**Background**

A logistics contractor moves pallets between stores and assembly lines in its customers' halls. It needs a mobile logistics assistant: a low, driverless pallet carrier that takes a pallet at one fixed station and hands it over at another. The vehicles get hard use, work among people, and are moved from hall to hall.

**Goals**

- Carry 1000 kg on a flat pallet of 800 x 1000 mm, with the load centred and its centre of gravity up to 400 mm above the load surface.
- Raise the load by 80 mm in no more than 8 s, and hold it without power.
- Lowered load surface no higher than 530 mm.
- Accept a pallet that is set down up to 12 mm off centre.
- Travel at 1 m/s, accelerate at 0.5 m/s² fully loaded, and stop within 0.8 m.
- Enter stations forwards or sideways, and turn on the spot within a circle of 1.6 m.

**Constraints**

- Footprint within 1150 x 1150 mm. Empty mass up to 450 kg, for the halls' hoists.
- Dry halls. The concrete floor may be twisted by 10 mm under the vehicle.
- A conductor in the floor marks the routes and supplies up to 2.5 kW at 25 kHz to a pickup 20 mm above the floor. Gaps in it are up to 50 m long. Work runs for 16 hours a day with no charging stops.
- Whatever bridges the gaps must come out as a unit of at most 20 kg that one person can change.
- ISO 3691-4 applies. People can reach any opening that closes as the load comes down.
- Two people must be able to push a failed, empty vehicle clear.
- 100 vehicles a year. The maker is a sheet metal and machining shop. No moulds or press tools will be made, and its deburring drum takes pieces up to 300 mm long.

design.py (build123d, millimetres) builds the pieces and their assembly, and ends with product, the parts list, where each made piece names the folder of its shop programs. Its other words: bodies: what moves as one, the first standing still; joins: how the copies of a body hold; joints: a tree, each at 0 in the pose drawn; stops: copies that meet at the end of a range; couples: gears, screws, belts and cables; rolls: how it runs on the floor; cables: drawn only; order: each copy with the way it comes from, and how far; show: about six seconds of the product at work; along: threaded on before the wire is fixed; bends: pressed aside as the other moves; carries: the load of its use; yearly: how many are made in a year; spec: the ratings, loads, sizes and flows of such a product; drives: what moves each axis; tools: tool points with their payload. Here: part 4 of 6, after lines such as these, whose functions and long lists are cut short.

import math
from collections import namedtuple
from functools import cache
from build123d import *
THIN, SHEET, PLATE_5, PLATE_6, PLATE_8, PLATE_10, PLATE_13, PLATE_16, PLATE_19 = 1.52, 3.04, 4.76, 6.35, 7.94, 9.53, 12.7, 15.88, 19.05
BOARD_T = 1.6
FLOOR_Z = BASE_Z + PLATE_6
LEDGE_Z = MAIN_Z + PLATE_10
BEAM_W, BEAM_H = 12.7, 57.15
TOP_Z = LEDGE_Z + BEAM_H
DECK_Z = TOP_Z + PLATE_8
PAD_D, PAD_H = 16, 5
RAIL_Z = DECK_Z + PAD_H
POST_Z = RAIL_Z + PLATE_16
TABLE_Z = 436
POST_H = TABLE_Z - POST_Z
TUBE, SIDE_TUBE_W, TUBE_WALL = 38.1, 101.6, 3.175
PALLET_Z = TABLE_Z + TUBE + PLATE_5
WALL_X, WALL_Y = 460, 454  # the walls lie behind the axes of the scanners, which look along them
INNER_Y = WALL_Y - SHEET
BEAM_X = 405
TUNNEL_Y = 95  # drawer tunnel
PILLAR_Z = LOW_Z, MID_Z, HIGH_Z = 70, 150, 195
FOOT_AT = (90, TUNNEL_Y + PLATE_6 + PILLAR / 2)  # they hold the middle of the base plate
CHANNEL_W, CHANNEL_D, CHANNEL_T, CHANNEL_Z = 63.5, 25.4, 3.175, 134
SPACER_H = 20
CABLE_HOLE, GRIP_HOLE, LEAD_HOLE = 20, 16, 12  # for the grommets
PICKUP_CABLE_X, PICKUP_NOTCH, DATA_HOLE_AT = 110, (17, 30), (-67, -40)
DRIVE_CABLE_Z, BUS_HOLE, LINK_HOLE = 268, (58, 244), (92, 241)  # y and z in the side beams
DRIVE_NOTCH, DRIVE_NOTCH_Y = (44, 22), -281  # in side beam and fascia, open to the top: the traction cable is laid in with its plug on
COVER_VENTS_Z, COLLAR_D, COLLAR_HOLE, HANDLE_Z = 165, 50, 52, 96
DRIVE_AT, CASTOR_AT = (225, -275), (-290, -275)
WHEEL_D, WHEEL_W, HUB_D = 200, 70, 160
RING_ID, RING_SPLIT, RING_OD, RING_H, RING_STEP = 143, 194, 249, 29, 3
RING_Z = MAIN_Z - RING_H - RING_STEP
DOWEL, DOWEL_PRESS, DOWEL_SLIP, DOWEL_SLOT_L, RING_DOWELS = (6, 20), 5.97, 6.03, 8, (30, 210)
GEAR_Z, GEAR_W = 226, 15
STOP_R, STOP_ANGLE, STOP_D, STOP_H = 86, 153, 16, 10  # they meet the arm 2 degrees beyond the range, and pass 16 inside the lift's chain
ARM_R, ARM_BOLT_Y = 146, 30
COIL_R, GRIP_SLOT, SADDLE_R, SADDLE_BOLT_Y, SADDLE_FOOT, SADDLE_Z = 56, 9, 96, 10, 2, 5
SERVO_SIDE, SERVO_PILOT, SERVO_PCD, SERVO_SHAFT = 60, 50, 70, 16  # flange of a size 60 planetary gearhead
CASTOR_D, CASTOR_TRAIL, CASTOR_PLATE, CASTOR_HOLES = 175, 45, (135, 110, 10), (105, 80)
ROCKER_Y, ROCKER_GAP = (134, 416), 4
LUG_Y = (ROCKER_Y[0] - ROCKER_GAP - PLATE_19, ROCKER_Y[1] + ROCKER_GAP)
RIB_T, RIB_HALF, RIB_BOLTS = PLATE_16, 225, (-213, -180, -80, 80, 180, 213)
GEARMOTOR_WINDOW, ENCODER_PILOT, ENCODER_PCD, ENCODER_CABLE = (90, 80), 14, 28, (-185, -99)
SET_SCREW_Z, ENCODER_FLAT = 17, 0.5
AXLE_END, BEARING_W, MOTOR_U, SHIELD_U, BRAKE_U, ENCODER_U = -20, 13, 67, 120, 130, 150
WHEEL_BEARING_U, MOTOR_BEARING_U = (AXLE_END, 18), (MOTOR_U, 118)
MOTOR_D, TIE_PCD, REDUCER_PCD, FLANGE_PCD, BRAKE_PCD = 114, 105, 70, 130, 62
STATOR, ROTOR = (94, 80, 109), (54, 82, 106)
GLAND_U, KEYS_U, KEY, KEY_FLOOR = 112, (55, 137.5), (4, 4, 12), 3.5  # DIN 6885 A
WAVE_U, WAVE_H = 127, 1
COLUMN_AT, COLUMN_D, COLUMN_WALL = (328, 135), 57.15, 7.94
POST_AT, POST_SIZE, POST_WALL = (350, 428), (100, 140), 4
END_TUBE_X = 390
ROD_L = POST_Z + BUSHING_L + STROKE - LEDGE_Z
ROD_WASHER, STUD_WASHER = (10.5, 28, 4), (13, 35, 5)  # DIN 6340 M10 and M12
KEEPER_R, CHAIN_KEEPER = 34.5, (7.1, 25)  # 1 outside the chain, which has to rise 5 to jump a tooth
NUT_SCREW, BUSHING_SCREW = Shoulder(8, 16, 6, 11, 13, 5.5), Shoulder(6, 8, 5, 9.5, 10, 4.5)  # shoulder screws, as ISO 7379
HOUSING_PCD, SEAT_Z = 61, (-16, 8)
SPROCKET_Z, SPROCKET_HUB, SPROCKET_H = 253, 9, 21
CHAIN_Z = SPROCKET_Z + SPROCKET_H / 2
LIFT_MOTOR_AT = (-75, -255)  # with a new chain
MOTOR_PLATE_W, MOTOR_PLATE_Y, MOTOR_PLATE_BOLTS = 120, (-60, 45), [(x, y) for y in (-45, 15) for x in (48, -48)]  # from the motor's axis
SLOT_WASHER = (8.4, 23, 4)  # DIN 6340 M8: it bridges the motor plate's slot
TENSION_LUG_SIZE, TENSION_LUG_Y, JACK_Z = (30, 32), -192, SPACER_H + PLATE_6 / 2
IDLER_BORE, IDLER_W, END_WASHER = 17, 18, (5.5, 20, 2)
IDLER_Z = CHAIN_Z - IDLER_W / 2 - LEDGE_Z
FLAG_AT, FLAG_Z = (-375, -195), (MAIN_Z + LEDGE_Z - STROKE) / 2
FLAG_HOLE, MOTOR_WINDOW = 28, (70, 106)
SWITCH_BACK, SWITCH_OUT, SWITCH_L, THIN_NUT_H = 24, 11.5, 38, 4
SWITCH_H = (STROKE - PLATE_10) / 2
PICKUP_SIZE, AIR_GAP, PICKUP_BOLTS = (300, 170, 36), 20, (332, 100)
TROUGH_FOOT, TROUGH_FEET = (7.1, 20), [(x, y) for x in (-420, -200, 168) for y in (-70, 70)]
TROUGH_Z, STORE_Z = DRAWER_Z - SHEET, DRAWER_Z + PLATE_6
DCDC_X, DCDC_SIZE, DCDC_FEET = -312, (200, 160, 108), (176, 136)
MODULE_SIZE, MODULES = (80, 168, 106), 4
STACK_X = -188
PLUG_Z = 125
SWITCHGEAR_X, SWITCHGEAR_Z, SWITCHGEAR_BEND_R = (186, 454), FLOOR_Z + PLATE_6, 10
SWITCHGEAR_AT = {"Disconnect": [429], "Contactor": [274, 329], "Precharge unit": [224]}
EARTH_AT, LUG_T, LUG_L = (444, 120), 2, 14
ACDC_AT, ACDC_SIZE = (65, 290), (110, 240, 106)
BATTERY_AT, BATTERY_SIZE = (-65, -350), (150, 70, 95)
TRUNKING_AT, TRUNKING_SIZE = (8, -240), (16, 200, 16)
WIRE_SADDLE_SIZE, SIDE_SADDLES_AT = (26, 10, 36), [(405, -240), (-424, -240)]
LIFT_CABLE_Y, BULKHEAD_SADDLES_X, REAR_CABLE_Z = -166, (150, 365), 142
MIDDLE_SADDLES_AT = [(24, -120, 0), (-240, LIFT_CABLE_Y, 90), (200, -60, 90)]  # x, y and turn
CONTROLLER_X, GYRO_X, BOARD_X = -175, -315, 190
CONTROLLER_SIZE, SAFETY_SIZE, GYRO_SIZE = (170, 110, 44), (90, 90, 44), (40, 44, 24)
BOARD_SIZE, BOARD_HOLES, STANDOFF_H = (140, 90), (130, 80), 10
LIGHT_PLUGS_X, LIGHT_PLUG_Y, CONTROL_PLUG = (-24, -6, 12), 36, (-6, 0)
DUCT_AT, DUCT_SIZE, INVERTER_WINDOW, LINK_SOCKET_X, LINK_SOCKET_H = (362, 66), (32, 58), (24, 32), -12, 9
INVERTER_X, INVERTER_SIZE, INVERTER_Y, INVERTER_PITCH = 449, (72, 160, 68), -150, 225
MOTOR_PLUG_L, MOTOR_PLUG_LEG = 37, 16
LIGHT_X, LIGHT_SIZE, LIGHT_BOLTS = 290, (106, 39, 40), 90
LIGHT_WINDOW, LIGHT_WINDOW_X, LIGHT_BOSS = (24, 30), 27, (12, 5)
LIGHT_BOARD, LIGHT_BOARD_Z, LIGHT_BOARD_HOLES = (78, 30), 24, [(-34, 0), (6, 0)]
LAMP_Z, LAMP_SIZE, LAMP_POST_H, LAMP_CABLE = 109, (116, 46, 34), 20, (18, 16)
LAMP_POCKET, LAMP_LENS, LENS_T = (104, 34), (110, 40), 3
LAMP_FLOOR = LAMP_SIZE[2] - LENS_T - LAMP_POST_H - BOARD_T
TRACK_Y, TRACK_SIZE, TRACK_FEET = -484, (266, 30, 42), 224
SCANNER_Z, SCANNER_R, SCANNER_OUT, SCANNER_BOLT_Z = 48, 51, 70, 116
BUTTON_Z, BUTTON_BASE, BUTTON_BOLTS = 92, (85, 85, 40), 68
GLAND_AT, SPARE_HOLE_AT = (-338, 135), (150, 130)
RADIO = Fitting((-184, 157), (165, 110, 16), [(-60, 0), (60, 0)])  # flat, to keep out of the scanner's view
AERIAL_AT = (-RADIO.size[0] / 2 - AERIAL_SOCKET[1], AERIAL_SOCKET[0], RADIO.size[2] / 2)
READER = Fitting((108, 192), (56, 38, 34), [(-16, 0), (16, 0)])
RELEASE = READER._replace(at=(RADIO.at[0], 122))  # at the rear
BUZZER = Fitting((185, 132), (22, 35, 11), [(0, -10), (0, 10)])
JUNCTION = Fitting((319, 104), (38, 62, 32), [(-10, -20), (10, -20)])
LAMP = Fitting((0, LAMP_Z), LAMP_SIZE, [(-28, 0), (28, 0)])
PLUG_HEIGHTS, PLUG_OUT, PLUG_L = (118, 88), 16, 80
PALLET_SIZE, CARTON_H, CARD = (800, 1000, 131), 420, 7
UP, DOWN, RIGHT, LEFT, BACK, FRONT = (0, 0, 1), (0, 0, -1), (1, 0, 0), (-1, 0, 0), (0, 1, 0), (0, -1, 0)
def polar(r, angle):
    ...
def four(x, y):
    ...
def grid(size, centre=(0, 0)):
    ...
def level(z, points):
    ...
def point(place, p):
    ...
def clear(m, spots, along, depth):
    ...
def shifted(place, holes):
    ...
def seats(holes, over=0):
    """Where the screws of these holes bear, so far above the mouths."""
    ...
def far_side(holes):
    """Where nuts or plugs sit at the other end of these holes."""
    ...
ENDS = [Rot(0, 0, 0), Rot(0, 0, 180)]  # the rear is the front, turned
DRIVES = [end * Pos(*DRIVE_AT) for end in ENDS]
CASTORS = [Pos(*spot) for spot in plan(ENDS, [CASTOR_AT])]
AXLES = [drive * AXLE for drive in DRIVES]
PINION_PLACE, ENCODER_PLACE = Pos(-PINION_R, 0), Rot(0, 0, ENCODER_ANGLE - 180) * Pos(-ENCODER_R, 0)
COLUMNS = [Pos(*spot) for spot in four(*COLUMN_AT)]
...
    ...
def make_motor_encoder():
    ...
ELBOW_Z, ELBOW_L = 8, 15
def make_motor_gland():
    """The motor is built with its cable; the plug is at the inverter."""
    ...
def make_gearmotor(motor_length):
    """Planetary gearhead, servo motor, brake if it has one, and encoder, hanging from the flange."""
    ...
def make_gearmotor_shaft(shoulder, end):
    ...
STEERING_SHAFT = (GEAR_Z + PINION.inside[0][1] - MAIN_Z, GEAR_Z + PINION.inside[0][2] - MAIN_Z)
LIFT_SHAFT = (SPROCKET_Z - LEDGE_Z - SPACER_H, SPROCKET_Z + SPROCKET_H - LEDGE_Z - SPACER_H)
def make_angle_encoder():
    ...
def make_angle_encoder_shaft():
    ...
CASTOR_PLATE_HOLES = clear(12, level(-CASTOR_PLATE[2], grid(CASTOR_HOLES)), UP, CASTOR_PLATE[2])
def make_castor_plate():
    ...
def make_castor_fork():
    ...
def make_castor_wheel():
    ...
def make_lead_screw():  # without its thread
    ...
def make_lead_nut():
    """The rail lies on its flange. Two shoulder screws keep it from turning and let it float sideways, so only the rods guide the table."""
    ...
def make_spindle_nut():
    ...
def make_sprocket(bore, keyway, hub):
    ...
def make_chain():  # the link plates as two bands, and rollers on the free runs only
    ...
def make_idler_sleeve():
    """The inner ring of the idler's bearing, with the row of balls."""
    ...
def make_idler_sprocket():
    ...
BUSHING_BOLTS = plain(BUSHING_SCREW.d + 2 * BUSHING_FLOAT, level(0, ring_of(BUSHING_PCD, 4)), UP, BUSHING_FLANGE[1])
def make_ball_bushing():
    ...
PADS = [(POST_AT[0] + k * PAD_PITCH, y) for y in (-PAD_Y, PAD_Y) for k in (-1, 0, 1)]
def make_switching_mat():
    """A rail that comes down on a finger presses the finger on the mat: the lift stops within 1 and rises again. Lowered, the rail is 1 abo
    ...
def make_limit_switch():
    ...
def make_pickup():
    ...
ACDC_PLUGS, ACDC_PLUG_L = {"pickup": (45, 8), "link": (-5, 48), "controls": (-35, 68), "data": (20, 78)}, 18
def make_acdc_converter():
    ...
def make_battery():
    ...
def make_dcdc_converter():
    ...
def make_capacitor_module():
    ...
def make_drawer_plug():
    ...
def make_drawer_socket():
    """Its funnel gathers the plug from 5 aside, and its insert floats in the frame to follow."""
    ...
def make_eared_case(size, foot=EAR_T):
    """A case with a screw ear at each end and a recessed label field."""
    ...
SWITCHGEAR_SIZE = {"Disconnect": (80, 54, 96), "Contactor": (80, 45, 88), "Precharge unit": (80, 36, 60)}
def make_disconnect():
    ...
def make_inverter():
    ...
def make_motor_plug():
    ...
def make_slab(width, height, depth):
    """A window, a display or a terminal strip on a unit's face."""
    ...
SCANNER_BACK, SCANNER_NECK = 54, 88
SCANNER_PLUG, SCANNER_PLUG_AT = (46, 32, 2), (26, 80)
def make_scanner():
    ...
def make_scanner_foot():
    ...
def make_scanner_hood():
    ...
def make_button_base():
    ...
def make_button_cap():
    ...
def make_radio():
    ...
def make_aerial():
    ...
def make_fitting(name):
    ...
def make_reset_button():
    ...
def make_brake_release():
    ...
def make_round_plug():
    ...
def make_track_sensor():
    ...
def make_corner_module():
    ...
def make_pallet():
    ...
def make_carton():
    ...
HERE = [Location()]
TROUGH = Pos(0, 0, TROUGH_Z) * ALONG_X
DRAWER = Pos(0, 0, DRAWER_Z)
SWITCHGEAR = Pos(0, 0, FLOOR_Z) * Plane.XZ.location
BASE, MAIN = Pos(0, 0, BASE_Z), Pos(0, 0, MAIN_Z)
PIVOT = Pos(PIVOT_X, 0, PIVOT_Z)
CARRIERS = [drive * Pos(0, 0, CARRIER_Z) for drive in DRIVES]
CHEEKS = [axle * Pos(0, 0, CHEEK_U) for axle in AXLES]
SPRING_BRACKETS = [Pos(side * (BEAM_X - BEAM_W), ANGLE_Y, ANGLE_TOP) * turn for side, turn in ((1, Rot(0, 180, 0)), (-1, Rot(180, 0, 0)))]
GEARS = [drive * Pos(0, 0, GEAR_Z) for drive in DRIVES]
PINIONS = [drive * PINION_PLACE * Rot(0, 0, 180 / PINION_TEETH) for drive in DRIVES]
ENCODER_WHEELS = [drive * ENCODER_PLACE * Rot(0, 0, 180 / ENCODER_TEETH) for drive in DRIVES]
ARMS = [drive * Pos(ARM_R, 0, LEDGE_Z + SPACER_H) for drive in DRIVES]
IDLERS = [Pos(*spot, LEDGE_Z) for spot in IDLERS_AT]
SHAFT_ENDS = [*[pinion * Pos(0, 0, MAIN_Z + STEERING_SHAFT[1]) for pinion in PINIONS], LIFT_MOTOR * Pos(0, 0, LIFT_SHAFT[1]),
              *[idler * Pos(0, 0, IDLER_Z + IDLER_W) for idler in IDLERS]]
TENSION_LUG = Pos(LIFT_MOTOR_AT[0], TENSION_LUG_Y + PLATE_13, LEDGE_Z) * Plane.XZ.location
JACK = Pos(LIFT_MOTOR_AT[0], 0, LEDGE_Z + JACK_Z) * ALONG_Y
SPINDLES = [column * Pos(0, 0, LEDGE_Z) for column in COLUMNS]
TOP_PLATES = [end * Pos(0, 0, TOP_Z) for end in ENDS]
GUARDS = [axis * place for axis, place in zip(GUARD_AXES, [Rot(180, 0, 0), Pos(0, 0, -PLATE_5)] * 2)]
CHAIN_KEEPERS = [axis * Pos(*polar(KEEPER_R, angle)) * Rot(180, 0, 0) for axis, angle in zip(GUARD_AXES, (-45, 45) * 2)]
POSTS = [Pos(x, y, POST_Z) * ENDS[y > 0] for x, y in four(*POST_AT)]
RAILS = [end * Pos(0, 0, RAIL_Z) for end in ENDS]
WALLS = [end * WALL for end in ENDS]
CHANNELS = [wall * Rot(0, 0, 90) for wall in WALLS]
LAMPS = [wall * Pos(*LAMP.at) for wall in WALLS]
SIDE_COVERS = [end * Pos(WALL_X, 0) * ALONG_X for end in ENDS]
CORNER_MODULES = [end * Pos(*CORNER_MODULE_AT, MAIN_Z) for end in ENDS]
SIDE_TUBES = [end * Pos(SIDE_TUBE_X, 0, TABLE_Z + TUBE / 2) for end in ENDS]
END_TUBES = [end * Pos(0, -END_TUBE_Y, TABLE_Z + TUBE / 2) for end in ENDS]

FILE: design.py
TABLE_TUBES = [(SIDE_TUBES, SIDE_TUBE_HOLES), (END_TUBES, END_TUBE_HOLES)]
PLUG = DRAWER_WALLS[1] * Pos(0, PLUG_Z - STORE_Z, PLATE_10)
MODULES_X = [STACK_X + (k + 0.5) * MODULE_SIZE[0] for k in range(MODULES)]
BOARD_Z = LEDGE_Z + STANDOFF_H
ON_SWITCHGEAR = {name: [Pos(x, 0, SWITCHGEAR_Z) * Rot(0, 0, 90) for x in spots] for name, spots in SWITCHGEAR_AT.items()}
SPACERS = ([Pos(x, y, LEDGE_Z) for holes in (DRIVE_PLATE_HOLES["arm"], ROCKER_HOLES["arm"], MAIN_HOLES["motor plate"]) for x, y, _ in holes.spots]
           + [wall * Pos(0, z, CHANNEL_T) for wall in WALLS for z in CHANNEL_BOLTS_Z] + [MAIN * seat for seat in seats(ROCKER_HOLES["stop"])])
SIDE_BEAMS = [end * Pos(BEAM_X - BEAM_W / 2, 0, LEDGE_Z) for end in ENDS]
CROSS_BEAMS = [end * Pos(0, BEAM_W / 2 - INNER_Y, LEDGE_Z) for end in ENDS]
PLATES, DRIVE_SEATS = ("Main plate-1", "Rocker plate-1"), ("Drive plate-1", "Rocker plate-1")
BULKHEADS = [Pos(0, y, FLOOR_Z) * Plane.XZ.location for y in (-TUNNEL_Y, TUNNEL_Y + PLATE_6)]
SWITCHES = [bracket * Pos(0, SWITCH_H) * Rot(0, 90, 0) for bracket in SWITCH_BRACKETS]
Grommets = namedtuple("Grommets", "size fitted")  # hole, bore and length; the place of each, and the copy that it sits in

GROMMETS = {
    "Large grommet": Grommets((CABLE_HOLE, 9, 9), [
        *[(SIDE_BEAMS[k] * seats(SIDE_BEAM_HOLES["cables"])[i], f"Side beam-{k + 1}") for k, used in enumerate(((0, 1, 2), (1, 2))) for i in used],
        *[(drive * Pos(*ENCODER_CABLE, LEDGE_Z), plate) for drive, plate in zip(DRIVES, DRIVE_SEATS)], (Pos(*DATA_HOLE_AT, LEDGE_Z), "Main plate-1")]),
    "Wide grommet": Grommets((CABLE_HOLE, 15, PLATE_6), [
        *[(BULKHEADS[0] * seat, "Front bulkhead-1") for seat in seats(FRONT_BULKHEAD_HOLES["cables"])],
        *[(BULKHEADS[1] * seat, "Rear bulkhead-1") for seat in seats(REAR_BULKHEAD_HOLES["cables"])],
        *[(Pos(*spot, LEDGE_Z), "Main plate-1") for spot in LEDGE_CABLES]]),
    "Small grommet": Grommets((LEAD_HOLE, 6.5, 3), [
        *[(beam * seat, f"Cross beam-{k + 1}") for k, beam in enumerate(CROSS_BEAMS) for seat in seats(CROSS_BEAM_HOLES["cables"])[:2]],
        *[(end * wall * Pos(*spot, -SHEET) * Rot(180, 0, 0), f"End panel-{k + 1}") for k, end in enumerate(ENDS)
          for wall, spot in ((WALL, JUNCTION_CABLE), (BUTTON_WALL, BUTTON_CABLE))],
        (WALLS[1] * Pos(*RELEASE.at, -SHEET) * Rot(180, 0, 0), "End panel-2"),
        *[(plate * seat, f"Top plate-{k + 1}") for k, plate in enumerate(TOP_PLATES) for seat in seats(TOP_HOLES["mat"])]]),
    "Post plug": Grommets((LEAD_HOLE, 0, POST_WALL), [
        (post * seat, f"Post-{k + 1}") for k, post in enumerate(POSTS) for holes in POST_HOLES.values() for seat in seats(holes)]),
    "Panel plug": Grommets((LEAD_HOLE, 0, SHEET), [(wall * Pos(*SPARE_HOLE_AT), f"End panel-{k + 1}") for k, wall in enumerate(WALLS)]),
    "Cover plug": Grommets((COLLAR_HOLE, 0, SHEET), [(SIDE_COVERS[1] * Pos(0, HANDLE_Z, SHEET), "Side cover-2")]),
    "Lamp sleeve": Grommets((LEAD_HOLE, 6.5, CHANNEL_T + SHEET + BEAM_W), [
        (channel * seat, f"Cable channel-{k + 1}") for k, channel in enumerate(CHANNELS) for seat in seats(CHANNEL_HOLES["cable"])]),
    "Top plug": Grommets((FLAG_HOLE, 0, PLATE_8), [(ENDS[1] * Pos(*FLAG_AT, DECK_Z), "Top plate-1")]),
    "Blanking plug": Grommets((CABLE_HOLE, 0, 9), [(SIDE_BEAMS[1] * far_side(SIDE_BEAM_HOLES["cables"])[0], "Side beam-2")]),
    "Lamp grommet": Grommets((LEAD_HOLE + 1, 4, LAMP_HOLES["cable"].depth), [  # squeezed by 13%
        (lamp * seat, f"Lamp housing-{k + 1}") for k, lamp in enumerate(LAMPS) for seat in seats(LAMP_HOLES["cable"])]),
    "Cord grip": Grommets((GRIP_HOLE, 8, GEAR_HOLES["cable"].depth), [
        (gear * seat, f"Steering gear-{k + 1}") for k, gear in enumerate(GEARS) for seat in seats(GEAR_HOLES["cable"])])}
HANGERS = [MAIN * place * Rot(180, 0, 0) for place in (*[end * Pos(*spot) for end in ENDS for spot in SIDE_SADDLES_AT],
                                                      *[Pos(x, y) * Rot(0, 0, turn) for x, y, turn in MIDDLE_SADDLES_AT])]
BULKHEAD_SADDLES = [Plane((x, TUNNEL_Y + PLATE_6, REAR_CABLE_Z), x_dir=UP, z_dir=BACK).location for x in BULKHEAD_SADDLES_X]


def grommets(name):
    return [place * make_grommet(*GROMMETS[name].size) for place, _ in GROMMETS[name].fitted]


def at_middle_height(holes):
    return holes._replace(spots=[p for p in holes.spots if abs(p[2] - MID_Z) < 1])


def at_rear(beam, holes):
    placed = shifted(beam, holes)
    return placed._replace(spots=[p for p in placed.spots if p[1] > 0])


def from_inside(wall, spots):
    return shifted(wall, clear(4, level(-SHEET, spots), UP, SHEET))


if __name__ == "__main__":
    assembly = Compound(children=[
        MAIN * make_main_plate(),  # Main plate-1
        BULKHEADS[0] * make_front_bulkhead(),  # Front bulkhead-1
        BULKHEADS[1] * make_rear_bulkhead(),  # Rear bulkhead-1
        *[Pos(*spot, FLOOR_Z) * make_foot() for spot in four(*FOOT_AT)],  # Foot
        *[place * make_pillar() for place in PILLARS],  # Pillar
        *[beam * make_side_beam() for beam in SIDE_BEAMS],  # Side beam
        *[beam * make_cross_beam() for beam in CROSS_BEAMS],  # Cross beam
        *[place * make_drive_lug() for place in DRIVE_LUGS],  # Drive lug
        *[rod * Pos(0, 0, LEDGE_Z) * make_rod_socket() for rod in RODS],  # Rod socket
        TENSION_LUG * make_tension_lug(),  # Tension lug-1
        MAIN * make_drive_plate(),  # Drive plate-1
        *screws("Drive plate screw", [MAIN], DRIVE_PLATE_HOLES["lugs"]),  # Drive plate screw
        BASE * make_base_plate(),  # Base plate-1
        *screws("Base screw", [BASE], BASE_HOLES["frame"]),  # Base screw

        *[PIVOT * Pos(0, y) * ALONG_Y * make_pivot_lug() for y in LUG_Y],  # Pivot lug
        *screws("Pivot screw", [MAIN], MAIN_HOLES["pivot"]),  # Pivot screw
        MAIN * make_rocker_plate(),  # Rocker plate-1
        *[PIVOT * Pos(0, y) * end * ALONG_Y * Pos(0, 0, -RIB_T) * make_rocker_rib() for y, end in zip(ROCKER_Y, ENDS[::-1])],  # Rocker rib
        *screws("Rib screw", [MAIN], ROCKER_HOLES["ribs"]),  # Rib screw
        *[PIVOT * Pos(0, y) * end * ALONG_Y * make_rocker_bush() for y, end in zip(ROCKER_Y, ENDS)],  # Rocker bush
        PIVOT * Pos(0, LUG_Y[0]) * ALONG_Y * make_rocker_pin(),  # Rocker pin-1
        PIVOT * Pos(0, LUG_Y[1] + PLATE_19) * ALONG_Y * make_keeper_plate(),  # Keeper plate-1
        *screws("Keeper screw", [PIVOT * Pos(0, LUG_Y[1]) * ALONG_Y], LUG_HOLES["keeper"], over=PLATE_5),  # Keeper screw
        *[MAIN * seat * make_rocker_spring() for seat in seats(ROCKER_HOLES["stop"])],  # Rocker spring
        *screws("Rocker stop screw", [MAIN], ROCKER_HOLES["stop"], over=SPACER_H),  # Rocker stop screw
        *[place * make_spring_bracket() for place in SPRING_BRACKETS],  # Spring bracket
        *screws("Angle screw", HERE, *[at_rear(beam, SIDE_BEAM_HOLES["angle"]) for beam in SIDE_BEAMS]),  # Angle screw

        *[drive * Pos(0, 0, RING_Z + RING_STEP) * make_slewing_outer_ring() for drive in DRIVES],  # Slewing outer ring
        *[drive * Pos(0, 0, RING_Z) * make_slewing_inner_ring() for drive in DRIVES],  # Slewing inner ring
        *screws("Ring screw", [MAIN], DRIVE_PLATE_HOLES["ring"], ROCKER_HOLES["ring"]),  # Ring screw
        *[carrier * make_carrier_plate() for carrier in CARRIERS],  # Carrier plate
        *[drive * Pos(0, 0, RING_Z) * seat * make_dowel() for drive in DRIVES for seat in seats(RING_DOWEL_HOLES, -DOWEL[1] / 2)],  # Ring dowel
        *[cheek * make_cheek() for cheek in CHEEKS],  # Cheek
        *[cheek * seat * make_dowel() for cheek in CHEEKS for seat in seats(CHEEK_HOLES["dowels"], -DOWEL[1] / 2)],  # Cheek dowel
        *screws("Cheek screw", CARRIERS, CARRIER_HOLES["cheek"]),  # Cheek screw
        *[axle * make_stub_axle() for axle in AXLES],  # Stub axle
        *screws("Axle screw", AXLES, STUB_AXLE_HOLES["cheek"]),  # Axle screw
        *[axle * make_reducer_case() for axle in AXLES],  # Reducer case
        *[axle * make_reducer_output() for axle in AXLES],  # Reducer output
        *[axle * make_reducer_input() for axle in AXLES],  # Reducer input
        *[axle * Pos(0, 0, AXLE_END) * make_ring(28.2, 47, 7) for axle in AXLES],  # Reducer seal
        *[axle * Pos(0, 0, u) * make_race(90, 100, BEARING_W, 0) for axle in AXLES for u in WHEEL_BEARING_U],  # Wheel bearing inner ring
        *[axle * Pos(0, 0, u) * make_race(100.06, 115, BEARING_W, 1) for axle in AXLES for u in WHEEL_BEARING_U],  # Wheel bearing outer ring
        *[axle * make_inner_spacer() for axle in AXLES],  # Inner spacer
        *[axle * make_outer_spacer() for axle in AXLES],  # Outer spacer
        *[axle * make_wheel_hub() for axle in AXLES],  # Wheel hub
        *[axle * make_tyre() for axle in AXLES],  # Tyre
        *[axle * Pos(0, 0, AXLE_END - PLATE_5) * make_bearing_retainer() for axle in AXLES],  # Bearing retainer
        *screws("Reducer screw", AXLES, STUB_AXLE_HOLES["reducer"], over=PLATE_5),  # Reducer screw
        *[axle * make_drive_flange() for axle in AXLES],  # Drive flange
        *screws("Flange screw", AXLES, FLANGE_HOLES["hub"]),  # Flange screw

        *[axle * make_motor_housing() for axle in AXLES],  # Motor housing
        *[axle * make_stator() for axle in AXLES],  # Stator
        *[axle * Pos(0, 0, ROTOR[1]) * make_ring(24, ROTOR[0], ROTOR[2] - ROTOR[1]) for axle in AXLES],  # Rotor
        *[axle * make_rotor_shaft() for axle in AXLES],  # Rotor shaft
        *[axle * Pos(KEY_FLOOR, 0, u) * make_parallel_key() for axle in AXLES for u in KEYS_U],  # Rotor key
        *[axle * Pos(0, 0, u) * make_ring(15, 20.4, 9) for axle in AXLES for u in MOTOR_BEARING_U],  # Motor bearing inner ring
        *[axle * Pos(0, 0, u) * make_ring(20.46, 32, 9) for axle in AXLES for u in MOTOR_BEARING_U],  # Motor bearing outer ring
        *[axle * Pos(0, 0, WAVE_U) * make_ring(27, 31.6, WAVE_H) for axle in AXLES],  # Wave washer
        *[axle * make_end_shield() for axle in AXLES],  # End shield
        *[axle * make_brake() for axle in AXLES],  # Brake
        *[axle * make_brake_disc() for axle in AXLES],  # Brake disc
        *screws("Brake screw", AXLES, BRAKE_BOLTS),  # Brake screw
        *[axle * make_motor_encoder() for axle in AXLES],  # Motor encoder
        *[axle * Pos(0, 0, ENCODER_U + 0.5) * make_ring(8, 24, 7) for axle in AXLES],  # Encoder disc
        *screws("Encoder screw", AXLES, BRAKE_HOLES, over=3),  # Encoder screw
        *[axle * make_motor_cover() for axle in AXLES],  # Motor cover
        *screws("Motor screw", AXLES, SHIELD_HOLES["ties"], over=3),  # Motor screw
        *[drive * Pos(GLAND_U, 0, (WHEEL_D + MOTOR_D) / 2) * make_motor_gland() for drive in DRIVES],  # Motor gland

        *[gear * make_steering_gear() for gear in GEARS],  # Steering gear
        *screws("Gear screw", GEARS, GEAR_HOLES["ring"]),  # Gear screw
        *[gear * seat * make_ring(8.4, STOP_D, STOP_H) for gear in GEARS for seat in seats(GEAR_HOLES["stops"])],  # Steering stop
        *screws("Stop screw", GEARS, GEAR_HOLES["stops"], over=STOP_H),  # Stop screw
        *[drive * PINION_PLACE * MAIN * make_gearmotor(62) for drive in DRIVES],  # Steering motor
        *[pinion * MAIN * make_gearmotor_shaft(*STEERING_SHAFT) for pinion in PINIONS],  # Steering motor shaft
        *[pinion * Pos(0, 0, GEAR_Z) * make_pinion() for pinion in PINIONS],  # Pinion
        *[drive * ENCODER_PLACE * MAIN * make_angle_encoder() for drive in DRIVES],  # Angle encoder
        *[wheel * MAIN * make_angle_encoder_shaft() for wheel in ENCODER_WHEELS],  # Angle encoder shaft
        *[wheel * Pos(0, 0, GEAR_Z) * make_encoder_wheel() for wheel in ENCODER_WHEELS],  # Encoder wheel
        *[wheel * Pos(0, 0, GEAR_Z) * seat * make_set_screw(3, 6) for wheel in ENCODER_WHEELS for seat in seats(ENCODER_WHEEL_HOLES["set screw"], -ENCODER_FLAT)],  # Set screw
        *screws("Angle encoder screw", [MAIN], DRIVE_PLATE_HOLES["encoder"], ROCKER_HOLES["encoder"]),  # Angle encoder screw
        *screws("Gearhead screw", [MAIN], DRIVE_PLATE_HOLES["gearhead"], ROCKER_HOLES["gearhead"]),  # Gearhead screw
        *screws("Gearhead screw", [LIFT_MOTOR], MOTOR_PLATE_HOLES["gearhead"]),  # Gearhead screw
        *[end * make_ring(*END_WASHER) for end in SHAFT_ENDS],  # End washer
        *[end * Pos(0, 0, END_WASHER[2]) * make_screw(*SCREWS["Shaft screw"]) for end in SHAFT_ENDS],  # Shaft screw
        *[arm * make_stop_arm() for arm in ARMS],  # Stop arm
        *[arm * Pos(SADDLE_R - ARM_R, 0, PLATE_6) * make_cable_saddle() for arm in ARMS],  # Cable saddle
        *screws("Saddle screw", ARMS, ARM_HOLES["saddle"], over=SADDLE_FOOT),  # Saddle screw
        *[place * make_spacer() for place in SPACERS],  # Spacer
        *screws("Spacer screw", [MAIN], DRIVE_PLATE_HOLES["arm"], ROCKER_HOLES["arm"], over=SPACER_H + PLATE_6),  # Spacer screw

        *[castor * MAIN * make_castor_plate() for castor in CASTORS],  # Castor plate
        *[castor * MAIN * make_castor_fork() for castor in CASTORS],  # Castor fork
        *[castor * Pos(0, CASTOR_TRAIL, CASTOR_D / 2) * Rot(0, 90, 0) * make_castor_wheel() for castor in CASTORS],  # Castor wheel
        *[MAIN * seat * make_weld_nut() for holes in (MAIN_HOLES, ROCKER_HOLES) for seat in seats(holes["castor"])],  # Weld nut
        *screws("Castor screw", [castor * MAIN for castor in CASTORS], CASTOR_PLATE_HOLES),  # Castor screw

        *[spindle * make_screw_housing() for spindle in SPINDLES],  # Screw housing
        *[spindle * Pos(0, 0, SEAT_Z[0]) * make_race(17.01, 27, SEAT_Z[1] - SEAT_Z[0], 0) for spindle in SPINDLES],  # Spindle bearing inner ring
        *[spindle * Pos(0, 0, SEAT_Z[0]) * make_race(27.06, 40, SEAT_Z[1] - SEAT_Z[0], 1) for spindle in SPINDLES],  # Spindle bearing outer ring
        *[spindle * Pos(0, 0, SEAT_Z[1]) * make_housing_cover() for spindle in SPINDLES],  # Housing cover
        *screws("Housing screw", SPINDLES, HOUSING_HOLES["screws"], over=PLATE_5),  # Housing screw
        *[spindle * make_spindle_sleeve() for spindle in SPINDLES],  # Spindle sleeve
        *[column * Pos(0, 0, SPROCKET_Z) * make_sprocket(17.02, SPINDLE_KEYWAY, SPROCKET_HUB) for column in COLUMNS],  # Spindle sprocket
        *[spindle * make_lead_screw() for spindle in SPINDLES],  # Lead screw
        *[spindle * Pos(0, 0, SEAT_Z[0]) * make_spindle_nut() for spindle in SPINDLES],  # Spindle locknut
        *[column * Pos(0, 0, RAIL_Z) * make_lead_nut() for column in COLUMNS],  # Lead nut
        *[column * Pos(*spot, RAIL_Z) * make_shoulder_screw(NUT_SCREW) for column in COLUMNS for spot in NUT_BOLTS],  # Nut screw
        LIFT_MOTOR * make_motor_plate(),  # Motor plate-1
        *[MAIN * seat * make_ring(*SLOT_WASHER) for seat in seats(MAIN_HOLES["motor plate"], SPACER_H + PLATE_6)],  # Slot washer
        *screws("Slot screw", [MAIN], MAIN_HOLES["motor plate"], over=SPACER_H + PLATE_6 + SLOT_WASHER[2]),  # Slot screw
        LIFT_MOTOR * Rot(0, 0, -90) * make_gearmotor(116),  # Lift motor-1
        LIFT_MOTOR * make_gearmotor_shaft(*LIFT_SHAFT),  # Lift motor shaft-1
        Pos(*LIFT_MOTOR_AT, SPROCKET_Z) * make_sprocket(SERVO_SHAFT, SERVO_KEYWAY, 0),  # Motor sprocket-1
        JACK * Pos(0, 0, LIFT_MOTOR_AT[1] + MOTOR_PLATE_Y[1] + JACK_L) * make_jack_screw(),  # Jack screw-1
        JACK * Pos(0, 0, TENSION_LUG_Y + PLATE_13) * make_jack_nut(),  # Jack nut-1
        *[idler * make_idler_stud() for idler in IDLERS],  # Idler stud
        *[MAIN * seat * make_ring(*STUD_WASHER) for seat in far_side(MAIN_HOLES["idler"])],  # Stud washer
        *[MAIN * seat * Pos(0, 0, STUD_WASHER[2]) * make_screw(*SCREWS["Idler screw"]) for seat in far_side(MAIN_HOLES["idler"])],  # Idler screw
        *[idler * Pos(0, 0, IDLER_Z) * make_idler_sleeve() for idler in IDLERS],  # Idler sleeve
        *[idler * Pos(0, 0, IDLER_Z) * make_idler_sprocket() for idler in IDLERS],  # Idler sprocket
        Pos(0, 0, CHAIN_Z) * make_chain(),  # Chain-1
        *[place * make_chain_guide() for place in CHAIN_GUIDES],  # Chain guide
        *screws("Chain guide screw", CHAIN_GUIDES, SKID_HOLES["screws"]),  # Chain guide screw
        *[place * make_screw_guard() for place in GUARDS],  # Screw guard
        *[place * make_clinch_standoff(*CHAIN_KEEPER) for place in CHAIN_KEEPERS],  # Chain keeper
        *screws("Guard screw", TOP_PLATES, TOP_HOLES["guards"]),  # Guard screw
        *[rod * Pos(0, 0, LEDGE_Z) * make_guide_rod() for rod in RODS],  # Guide rod
        *[MAIN * seat * make_ring(*ROD_WASHER) for seat in far_side(MAIN_HOLES["rod"])],  # Rod washer
        *[MAIN * seat * Pos(0, 0, ROD_WASHER[2]) * make_screw(*SCREWS["Rod screw"]) for seat in far_side(MAIN_HOLES["rod"])],  # Rod screw
        *[rod * Pos(0, 0, LEDGE_Z + ROD_L) * make_stop_disc() for rod in RODS],  # Stop disc
        *screws("Disc screw", [rod * Pos(0, 0, LEDGE_Z) for rod in RODS], ROD_HOLES["head"], over=PLATE_6),  # Disc screw
        *[rod * Pos(0, 0, POST_Z) * make_ball_bushing() for rod in RODS],  # Ball bushing
        *[rod * Pos(x, y, POST_Z) * make_shoulder_screw(BUSHING_SCREW) for rod in RODS for x, y, _ in BUSHING_BOLTS.spots],  # Bushing screw
        *[bracket * make_switch_bracket() for bracket in SWITCH_BRACKETS],  # Switch bracket
        *[place * make_limit_switch() for place in SWITCHES],  # Limit switch
        *[place * Pos(0, 0, z) * make_thin_nut(12, 17) for place in SWITCHES for z in (0, SHEET + THIN_NUT_H)],  # Switch nut
        *screws("Switch screw", SWITCH_BRACKETS, SWITCH_BRACKET_HOLES["screws"]),  # Switch screw
        Pos(*FLAG_AT, FLAG_Z) * make_limit_flag(),  # Limit flag-1
        *screws("Flag screw", RAILS[1:], RAIL_HOLES["flag"]),  # Flag screw

        *[rail * make_lift_rail() for rail in RAILS],  # Lift rail
        *[place * make_post() for place in POSTS],  # Post
        *[column * Pos(0, 0, POST_Z) * make_column() for column in COLUMNS],  # Column
        *[tube * make_side_tube() for tube in SIDE_TUBES],  # Side tube
        *[tube * make_end_tube() for tube in END_TUBES],  # End tube

        *[Pos(0, side * COLUMN_AT[1], TABLE_Z + TUBE / 2) * make_cross_tube() for side in (-1, 1)],  # Cross tube
        *[tube * end * Pos(END_TUBE_X, 0) * ALONG_X * make_tube_cap() for tube in END_TUBES for end in ENDS],  # Tube cap
        *[tube * seat * make_rivet_nut(5) for tubes, holes in TABLE_TUBES for tube in tubes for seat in seats(holes["top"])],  # Top nut
        *[tube * seat * make_rivet_nut(6) for tubes, holes in TABLE_TUBES for tube in tubes for seat in seats(holes["guides"])],  # Guide nut
        *screws("Tie screw", RAILS, RAIL_HOLES["ties"], over=POST_H + TUBE_WALL),  # Tie screw
        Pos(0, 0, TABLE_Z + TUBE) * make_table_top(),  # Table top-1
        *screws("Table screw", [Pos(0, 0, TABLE_Z + TUBE)], TABLE_TOP_HOLES["screws"]),  # Table screw
        *[guide * make_corner_guide() for guide in GUIDES],  # Corner guide
        *screws("Guide screw", GUIDES, *GUIDE_HOLES.values()),  # Guide screw

        Pos(0, 0, AIR_GAP) * make_pickup(),  # Pickup-1
        *screws("Pickup screw", [BASE], BASE_HOLES["pickup"], over=6),  # Pickup screw
        *[BASE * seat * make_lock_nut() for seat in far_side(BASE_HOLES["pickup"])],  # Pickup nut
        Pos(*ACDC_AT, FLOOR_Z) * make_acdc_converter(),  # Supply converter-1
        Pos(*BATTERY_AT, FLOOR_Z) * make_battery(),  # Control battery-1
        *screws("Floor screw", [BASE], BASE_HOLES["converter"], BASE_HOLES["battery"], BASE_HOLES["track"]),  # Floor screw
        TROUGH * make_trough(),  # Trough-1
        *[TROUGH * seat * make_clinch_nut(6) for seat in seats(TROUGH_HOLES["lock"])],  # Clinch nut
        *[TROUGH * seat * Rot(180, 0, 0) * make_clinch_standoff(*TROUGH_FOOT) for seat in seats(TROUGH_HOLES["feet"])],  # Trough foot
        *screws("Trough screw", [BASE], BASE_HOLES["trough"]),  # Trough screw
        DRAWER * make_drawer_base(),  # Drawer base-1
        DRAWER_WALLS[0] * make_middle_wall(),  # Middle wall-1
        DRAWER_WALLS[1] * make_end_wall(),  # End wall-1
        Pos(DCDC_X, 0, STORE_Z) * make_dcdc_converter(),  # Store converter-1
        *[Pos(x, 0, STORE_Z) * make_capacitor_module() for x in MODULES_X],  # Capacitor module
        *screws("Drawer screw", [DRAWER], DRAWER_HOLES["converter"], DRAWER_HOLES["walls"]),  # Drawer screw
        *[DRAWER_WALLS[0] * Pos(*spot, TIE_ROD_L - TIE_ROD_OUT) * make_tie_rod() for spot in TIE_RODS],  # Tie rod
        *[DRAWER_WALLS[1] * Pos(*spot, PLATE_10) * make_lock_nut() for spot in TIE_RODS],  # Tie nut
        *[DRAWER_WALLS[0] * Pos(*spot) * Rot(180, 0, 0) * make_lock_nut() for spot in TIE_RODS],  # Tie nut
        *screws("Lock screw", [DRAWER], DRAWER_HOLES["lock"]),  # Lock screw
        PLUG * make_drawer_plug(),  # Drawer plug-1
        PLUG * make_drawer_socket(),  # Drawer socket-1
        *screws("Plug screw", DRAWER_WALLS[1:], END_WALL_HOLES["plug"], over=5),  # Plug screw
        *screws("Plug screw", [SWITCHGEAR], SWITCHGEAR_HOLES["socket"]),  # Plug screw
        SWITCHGEAR * make_switchgear_plate(),  # Switchgear plate-1
        *screws("Switchgear screw", [BASE], BASE_HOLES["switchgear"]),  # Switchgear screw
        *[place * make_disconnect() for place in ON_SWITCHGEAR["Disconnect"]],  # Disconnect
        *[place * make_eared_case(SWITCHGEAR_SIZE["Contactor"]) for place in ON_SWITCHGEAR["Contactor"]],  # Contactor
        *[place * make_eared_case(SWITCHGEAR_SIZE["Precharge unit"]) for place in ON_SWITCHGEAR["Precharge unit"]],  # Precharge unit
        *screws("Device screw", [SWITCHGEAR], SWITCHGEAR_HOLES["devices"], over=EAR_T),  # Device screw
        BULKHEADS[1] * seats(REAR_BULKHEAD_HOLES["earth"])[0] * make_earth_lug(),  # Earth lug-1
        *screws("Earth screw", BULKHEADS[1:], REAR_BULKHEAD_HOLES["earth"], over=LUG_T),  # Earth screw

        Pos(CONTROLLER_X, 0, LEDGE_Z) * make_eared_case(CONTROLLER_SIZE),  # Vehicle controller-1
        Pos(0, 0, LEDGE_Z) * make_eared_case(SAFETY_SIZE),  # Safety controller-1
        Pos(GYRO_X, 0, LEDGE_Z) * make_eared_case(GYRO_SIZE),  # Gyro-1
        *screws("Control screw", [MAIN], MAIN_HOLES["controls"], over=EAR_T),  # Control screw
        *[MAIN * seat * make_standoff(STANDOFF_H) for seat in seats(MAIN_HOLES["board"])],  # Standoff
        Pos(BOARD_X, 0, BOARD_Z) * make_distribution_board(),  # Distribution board-1
        *screws("Board screw", [MAIN], MAIN_HOLES["board"], over=STANDOFF_H + BOARD_T),  # Board screw
        *[place * make_inverter() for place in INVERTERS],  # Inverter
        *[place * Plane.XZ.offset(INVERTER_SIZE[1] / 2).location * Pos(9, 53) * make_slab(40, 10, 1.5) for place in INVERTERS],  # Inverter display
        *[place * Plane.XZ.offset(INVERTER_SIZE[1] / 2).location * Pos(0, 23) * make_slab(68, 10, 6) for place in INVERTERS],  # Inverter terminals
        *[place * make_motor_plug() for place in MOTOR_PLUGS],  # Motor plug
        *screws("Inverter screw", [MAIN], MAIN_HOLES["inverter"], over=INVERTER_SIZE[2] - 6),  # Inverter screw

        *[end * make_end_panel() for end in ENDS],  # End panel
        *[end * seat * make_clinch_nut(6) for end in ENDS for seat in far_side(PANEL_HOLES["channel foot"])],  # Channel nut
        *screws("Panel screw", ENDS, PANEL_HOLES["front"], PANEL_HOLES["button corner"], at_middle_height(PANEL_HOLES["right"]), at_middle_height(PANEL_HOLES["left"])),  # Panel screw
        *[cover * make_side_cover() for cover in SIDE_COVERS],  # Side cover
        *screws("Cover screw", SIDE_COVERS, SIDE_COVER_HOLES["screws"]),  # Cover screw
        *[fascia * make_fascia() for fascia in FASCIAS],  # Fascia
        *screws("Fascia screw", FASCIAS, FASCIA_HOLES["screws"]),  # Fascia screw
        *[place * make_top_plate() for place in TOP_PLATES],  # Top plate
        *screws("Top screw", TOP_PLATES, TOP_HOLES["frame"]),  # Top screw
        *[end * Pos(*spot, DECK_Z) * make_ring(0, PAD_D, PAD_H) for end in ENDS for spot in PADS],  # Lift pad
        *[end * Pos(0, 0, DECK_Z) * make_switching_mat() for end in ENDS],  # Switching mat
        Pos(0, 0, DECK_Z) * make_deck(),  # Deck-1
        *screws("Deck screw", [Pos(0, 0, DECK_Z)], DECK_HOLES["screws"]),  # Deck screw
        *[channel * make_cable_channel() for channel in CHANNELS],  # Cable channel
        *[wall * Pos(0, 0, CHANNEL_T + SPACER_H) * make_channel_cover() for wall in WALLS],  # Channel cover
        *screws("Channel screw", [wall * Pos(0, 0, CHANNEL_T + SPACER_H) for wall in WALLS], CHANNEL_COVER_HOLES["screws"]),  # Channel screw
        *[MAIN * seat * make_eye_bolt() for seat in seats(MAIN_HOLES["eye"])],  # Eye bolt
        *[MAIN * seat * make_eye_nut() for seat in far_side(MAIN_HOLES["eye"])],  # Eye nut

        *[end * SCANNER * make_scanner_bracket() for end in ENDS],  # Scanner bracket
        *screws("Bracket screw", [end * SCANNER for end in ENDS], BRACKET_HOLES["wall"]),  # Bracket screw
        *[end * SCANNER * make_scanner() for end in ENDS],  # Scanner
        *[end * SCANNER * Pos(0, 0, SCANNER_Z) * make_scanner_foot() for end in ENDS],  # Scanner foot
        *[end * SCANNER * Pos(0, 0, SCANNER_Z + SCANNER_NECK) * make_scanner_hood() for end in ENDS],  # Scanner hood
        *screws("Scanner screw", [end * SCANNER for end in ENDS], BRACKET_HOLES["right"], BRACKET_HOLES["left"]),  # Scanner screw
        *[wall * Pos(*GLAND_AT) * make_gland() for wall in WALLS],  # Gland
        *[wall * Pos(*GLAND_AT, -SHEET) * make_thin_nut(16, 19) for wall in WALLS],  # Gland nut
        *[end * BUTTON * make_button_base() for end in ENDS],  # Stop button base
        *[end * BUTTON * Pos(0, 0, BUTTON_BASE[2]) * make_button_cap() for end in ENDS],  # Stop button
        *screws("Button screw", ENDS, from_inside(BUTTON, grid((BUTTON_BOLTS, BUTTON_BOLTS)))),  # Button screw
        *[module * make_corner_module() for module in CORNER_MODULES],  # Corner module
        *[module * Plane.XZ.offset(17).location * Pos(9, -24) * make_slab(44, 26, 2) for module in CORNER_MODULES],  # Data light window
        *[module * Pos(59, 5, -7) * Rot(180, 0, 0) * make_slab(42, 26, 41) for module in CORNER_MODULES],  # Modem
        *[module * Pos(96, 5, -7) * Rot(180, 0, 0) * make_slab(22, 26, 41) for module in CORNER_MODULES],  # Side data light
        *screws("Corner module screw", [MAIN], MAIN_HOLES["corner module"]),  # Corner module screw
        *[end * Pos(0, TRACK_Y, FLOOR_Z) * make_track_sensor() for end in ENDS],  # Track sensor
        *[wall * Pos(*JUNCTION.at) * make_fitting("junction") for wall in WALLS],  # Junction box
        *[WALL * Pos(JUNCTION.at[0] - JUNCTION.size[0] / 2, z, PLUG_OUT) * Rot(0, -90, 0) * make_round_plug() for z in PLUG_HEIGHTS],  # Bus plug
        *screws("Fitting screw", ENDS, from_inside(WALL, bolts_of(LAMP) + bolts_of(JUNCTION))),  # Fitting screw
        WALL * Pos(*RADIO.at) * make_radio(),  # Radio-1
        WALL * Pos(*RADIO.at) * Pos(*AERIAL_AT) * Rot(0, -90, 0) * make_aerial(),  # Aerial-1
        WALL * Pos(*READER.at) * make_fitting("reader"),  # Tag reader-1
        WALL * Pos(*READER.at, READER.size[2]) * Pos(4, 2) * make_slab(38, 28, 2),  # Tag reader face-1
        WALL * Pos(*BUZZER.at) * make_fitting("buzzer"),  # Buzzer-1
        *screws("Front screw", HERE, from_inside(WALL, bolts_of(RADIO) + bolts_of(READER) + bolts_of(BUZZER))),  # Front screw
        WALLS[1] * Pos(*READER.at) * make_reset_button(),  # Reset button-1
        WALLS[1] * Pos(*RELEASE.at) * make_brake_release(),  # Brake release-1
        *screws("Reset screw", ENDS[1:], from_inside(WALL, bolts_of(READER) + bolts_of(RELEASE))),  # Reset screw

        *[lamp * make_lamp_housing() for lamp in LAMPS],  # Lamp housing
        *[lamp * Pos(0, 0, LAMP_FLOOR) * make_lamp_board() for lamp in LAMPS],  # Lamp board
        *[lamp * seat * make_standoff(LAMP_POST_H) for lamp in LAMPS for seat in seats(LAMP_HOLES["board"], BOARD_T)],  # Lamp post
        *[lamp * Pos(0, 0, LAMP_SIZE[2] - LENS_T) * make_lamp_lens() for lamp in LAMPS],  # Lamp lens
        *screws("Lens screw", LAMPS, LAMP_HOLES["board"], over=LAMP_SIZE[2] - LAMP_FLOOR),  # Lens screw
        *[light * make_light_housing() for light in LIGHTS],  # Light housing
        *[light * Pos(0, 0, LIGHT_BOARD_Z - BOARD_T) * make_light_board() for light in LIGHTS],  # Light board
        *[light * Pos(*spot, LIGHT_BOARD_Z - BOARD_T) * Rot(180, 0, 0) * make_tapping_screw() for light in LIGHTS for spot in LIGHT_BOARD_HOLES],  # Light board screw
        *[light * Pos(LIGHT_WINDOW_X, 0, LIGHT_SIZE[2] - LENS_T) * make_light_lens() for light in LIGHTS],  # Light lens
        *screws("Light screw", [MAIN], MAIN_HOLES["light"], over=LIGHT_SIZE[1]),  # Light screw
        *grommets("Large grommet"),  # Large grommet
        *grommets("Wide grommet"),  # Wide grommet
        *grommets("Small grommet"),  # Small grommet
        *grommets("Panel plug"),  # Panel plug
        *grommets("Cover plug"),  # Cover plug
        *grommets("Blanking plug"),  # Blanking plug
        *grommets("Top plug"),  # Top plug
        *grommets("Lamp sleeve"),  # Lamp sleeve
        *grommets("Lamp grommet"),  # Lamp grommet
        *grommets("Post plug"),  # Post plug
        *[end * Pos(BEAM_X - BEAM_W, DRIVE_NOTCH_Y, TOP_Z) * make_drive_sleeve() for end in ENDS],  # Drive sleeve
        *grommets("Cord grip"),  # Cord grip
        *[Pos(*spot, LEDGE_Z) * make_duct_grommet() for spot in four(*DUCT_AT)],  # Duct grommet
        *[end * Pos(*TRUNKING_AT, LEDGE_Z) * make_cable_holder(TRUNKING_SIZE, 1) for end in ENDS],  # Trunking
        *[place * make_cable_holder(WIRE_SADDLE_SIZE, 1.5) for place in HANGERS + BULKHEAD_SADDLES],  # Wire saddle

        Pos(0, 0, PALLET_Z) * make_pallet(),  # Pallet-1
        Pos(0, 0, PALLET_Z + PALLET_SIZE[2]) * make_carton(),  # Carton-1
    ])


def cable(d, colour, corners, bodies="frame", place=ENDS[0]):
    """A cable along these corners, each rounded to a little over three diameters. bodies: one for all, or one for each corner."""
    line = [Vector(point(place, p)) for p in corners]
    bodies = [bodies] * len(line) if isinstance(bodies, str) else bodies
    ways = [(b - a).normalized() for a, b in zip(line, line[1:])]
    through = [(bodies[0], line[0], ways[0])]
    for body, corner, a, b in zip(bodies[1:], line[1:], ways, ways[1:]):
        back = d * max(1, 3.1 * math.tan(math.radians(a.get_angle(b)) / 2))
        through += [(body, corner - a * back, a), (body, corner + b * back, b)]
    through.append((bodies[-1], line[-1], ways[-1]))
    kept = [p for p, q in zip(through, through[1:]) if (q[1] - p[1]).dot(p[2]) > 0.5] + through[-1:]
    return {"d": d, "finish": f"{colour} rubber", "through": [[body, [round(v, 1) for v in p], [round(v, 3) for v in a]] for body, p, a in kept]}


def riser(x, y, z0, z1):
    return [(x, y, z0), (x, y, z1)]


SIDES = ("front", "rear")
MOUNTS = ("frame", "rocker")
POWER_D, TRUNK_D, CONTROL_D, SIGNAL_D, LEAD_D = 8, 6, 5, 4, 1.5
DUCT_X = DUCT_AT[0]
OUTER_LANE, INNER_LANE = -WALL_Y - PLUG_OUT, -WALL_Y - 8
UNDER_PLATE_Z, DATA_Z, BRAKE_LINE_Z, ON_PLATE_Z, SAFETY_Z, TRUNK_Z, BUS_Z, MAT_LINE_Z, ARCH_Z = 190, 202, 231, 235, 238, 247, 250, 262, 266
TRUNKING_LANES = [(TRUNKING_AT[0] + x, LEDGE_Z + TRUNKING_SIZE[2] / 2 + z) for z in (-3, 3) for x in (-3, 3)]
TRUNKING_ENDS = [TRUNKING_AT[1] + side * (TRUNKING_SIZE[1] / 2 + 8) for side in (-1, 1)]
TERMINAL_Z, SUPPLY_Z = BOARD_Z + BOARD_T + 7, LINK_HOLE[1]
STORE_TERMINAL_Z, STORE_OUTLET_X = STORE_Z + MODULE_SIZE[2] + 10, DCDC_X + 92
GLAND_Z = (WHEEL_D + MOTOR_D) / 2 + ELBOW_Z
MOTOR_CABLE_ENDS = [point(plug, (0, -MOTOR_PLUG_L, -MOTOR_PLUG_LEG)) for plug in MOTOR_PLUGS]
LINK_SOCKETS = [point(place, (LINK_SOCKET_X, 0, -LINK_SOCKET_H)) for place in INVERTERS]
SAFETY_FACE, CONTROLLER_FACE_X, CONTROLLER_FACE_Y = SAFETY_SIZE[0] / 2, CONTROLLER_SIZE[0] / 2, CONTROLLER_SIZE[1] / 2
CONTROLLER_INLET_X, JUNCTION_TOP = CONTROLLER_X + CONTROLLER_FACE_X, JUNCTION.at[1] + JUNCTION.size[1] / 2
ENCODER_HOLE_X, ENCODER_HOLE_Y = DRIVE_AT[0] + ENCODER_CABLE[0], DRIVE_AT[1] + ENCODER_CABLE[1]
STEERING_SOCKET_X, STEERING_SOCKET_Z = 27, 112
CONTACTOR_TOP, DISCONNECT_TOP, PRECHARGE_TOP = (SWITCHGEAR_Z + SWITCHGEAR_SIZE[name][2] for name in ("Contactor", "Disconnect", "Precharge unit"))
DISCONNECT_X, POLE_X = SWITCHGEAR_AT["Disconnect"][0], SWITCHGEAR_AT["Disconnect"][0] - 12
SWITCHGEAR_FACES = sorted(x + side * SWITCHGEAR_SIZE[name][1] / 2 for name, spots in SWITCHGEAR_AT.items() for x in spots for side in (1, -1))
COIL_Z = (238, LEDGE_Z + SPACER_H + PLATE_6 + SADDLE_Z)
CONVERTER_FACE_Y = ACDC_AT[1] - ACDC_SIZE[1] / 2 - ACDC_PLUG_L
CONVERTER_TERMINALS = {name: (ACDC_AT[0] + x, FLOOR_Z + z) for name, (x, z) in ACDC_PLUGS.items()}
BUSBAR_Y, BUSBAR_Z = -15, 92


def in_trunking(lane):
    """Under the chain and past the pinion."""
    x, z = TRUNKING_LANES[lane]
    return [(x, y, z) for y in TRUNKING_ENDS]


def drive_cables(k):
    """The hybrid cable, with two loose turns between its grip in the steering gear and its saddle; the leads of winding, brake and encoder."""
    carrier, mount = f"{SIDES[k]} carrier", MOUNTS[k]
    low, high = COIL_Z
    coil = [(*polar(COIL_R, 60 * i), low + (high - low) * i / 11) for i in range(1, 12)]
    run = [(GLAND_U - ELBOW_L, 0, GLAND_Z), *riser(COIL_R, 0, GLAND_Z, low), *coil, (SADDLE_R - 21, 0, high), (SADDLE_R + 21, 0, high),
           (ARM_R + 8, 0, DRIVE_CABLE_Z), (MOTOR_CABLE_ENDS[0][0] - DRIVE_AT[0], 0, DRIVE_CABLE_Z)]
    pin_z, lead_z = GLAND_Z - 16, WHEEL_D / 2 + LEAD_R
    leads = {"black": [*riser(GLAND_U + 2, 0, pin_z, lead_z), (STATOR[2], 0, lead_z)],
             "red": [*riser(GLAND_U, 2, pin_z, lead_z), (BRAKE_U + 10, 2, lead_z), (BRAKE_U + 15, 2, lead_z - 3.5)],
             "green": [*riser(GLAND_U, -2, pin_z, lead_z), *riser(ENCODER_U + 6, -2, lead_z, WHEEL_D / 2 + 15)]}
    return [cable(POWER_D, "orange", run, [carrier] * 8 + [mount] * 8 + ["frame"] * 2, DRIVES[k]),
            *[cable(LEAD_D, colour, lead, carrier, DRIVES[k]) for colour, lead in leads.items()]]


def end_cables(k):
    """From the devices at one end to the controllers."""
    end, side = ENDS[k], 1 - 2 * k
    trunk_x = side * CONTROLLER_X + 45
    stop_button = [point(BUTTON_WALL, (*BUTTON_CABLE, 0)), *riser(407.5, -373.5, BUTTON_Z, 194), (407.5, -64, 194),
                   *riser(DUCT_X, -64, 194, SAFETY_Z), (320, -68, SAFETY_Z), (15, -68, SAFETY_Z), (15, -SAFETY_FACE, SAFETY_Z)]
    scanner = [point(SCANNER, (SCANNER_R + SCANNER_PLUG[2], 36, 72)), (-370, -494, 72), *riser(GLAND_AT[0], -498, 100, GLAND_AT[1]),
               *riser(GLAND_AT[0], -425, GLAND_AT[1], 188), (-375, -388, 188), (-418, -330, 188), (-418, -76, 188),
               *riser(-DUCT_X, -76, 188, SAFETY_Z), (-15, -76, SAFETY_Z), (-15, -SAFETY_FACE, SAFETY_Z)]
    trunk = [(JUNCTION_CABLE[0], -WALL_Y, JUNCTION_CABLE[1]), *riser(JUNCTION_CABLE[0], -428, JUNCTION_CABLE[1], UNDER_PLATE_Z), (368, -392, UNDER_PLATE_Z),
             (402.5, -340, UNDER_PLATE_Z), (402.5, -76, UNDER_PLATE_Z), *riser(DUCT_X, -76, UNDER_PLATE_Z, TRUNK_Z), (trunk_x, -76, TRUNK_Z),
             (trunk_x, -CONTROLLER_FACE_Y, TRUNK_Z)]
    track_sensor = [(TRACK_SIZE[0] / 2, TRACK_Y + 6, 70), (240, -476, 60), (330, -474, 60), *riser(358, OUTER_LANE, 72, JUNCTION.at[1]),
                    (JUNCTION.at[0] + JUNCTION.size[0] / 2, OUTER_LANE, JUNCTION.at[1])]
    corner_module = [(355, -469, 152), *riser(328, -469, 152, JUNCTION_TOP)]
    angle_encoder = [(93, ENCODER_HOLE_Y, UNDER_PLATE_Z), *riser(ENCODER_HOLE_X, ENCODER_HOLE_Y, UNDER_PLATE_Z, 240), *in_trunking(3),
                     (TRUNKING_LANES[3][0], -100, 254), (-32, -100, 254), (-32, -SAFETY_FACE, 254)]
    return [cable(CONTROL_D, "yellow", stop_button, place=end), cable(TRUNK_D, "grey", scanner, place=end), cable(TRUNK_D, "green", trunk, place=end),
            cable(CONTROL_D, "grey", track_sensor, place=end), cable(SIGNAL_D, "black", corner_module, place=end),
            cable(SIGNAL_D, "black", angle_encoder, [MOUNTS[k]] * 5 + ["frame"] * 3, end), *light_cables(k)]


def light_cables(k):
    """Left light, right light and lamp of one end, along the plate to the distribution board."""
    end, side, lane_y = ENDS[k], 1 - 2 * k, -424
    lights = [[(x, -WALL_Y - 14, LIGHT_CABLE_Z), (x, lane_y, LIGHT_CABLE_Z), (0.8 * x, lane_y, ON_PLATE_Z), (lane_x, lane_y, ON_PLATE_Z)]
              for x, (lane_x, _) in zip((-LIGHT_CABLE_X, LIGHT_CABLE_X), TRUNKING_LANES)]
    lamp = [*riser(LAMP_CABLE[0], -WALL_Y - LAMP_CABLE[1], LAMP_Z + 8, LAMP_CABLE_Z), (LAMP_CABLE[0], lane_y, LAMP_CABLE_Z)]
    runs = []
    for lane, (source, y, plug_x) in enumerate(zip((*lights, lamp), (-107, -114, -121), LIGHT_PLUGS_X)):
        to_board = [(45, side * y, ARCH_Z), (BOARD_X + plug_x, side * y, ARCH_Z), *riser(BOARD_X + plug_x, -side * LIGHT_PLUG_Y, ARCH_Z, TERMINAL_Z)]
        runs.append([point(end, p) for p in source + in_trunking(lane)] + to_board)
    return [cable(SIGNAL_D, "black", run) for run in runs]
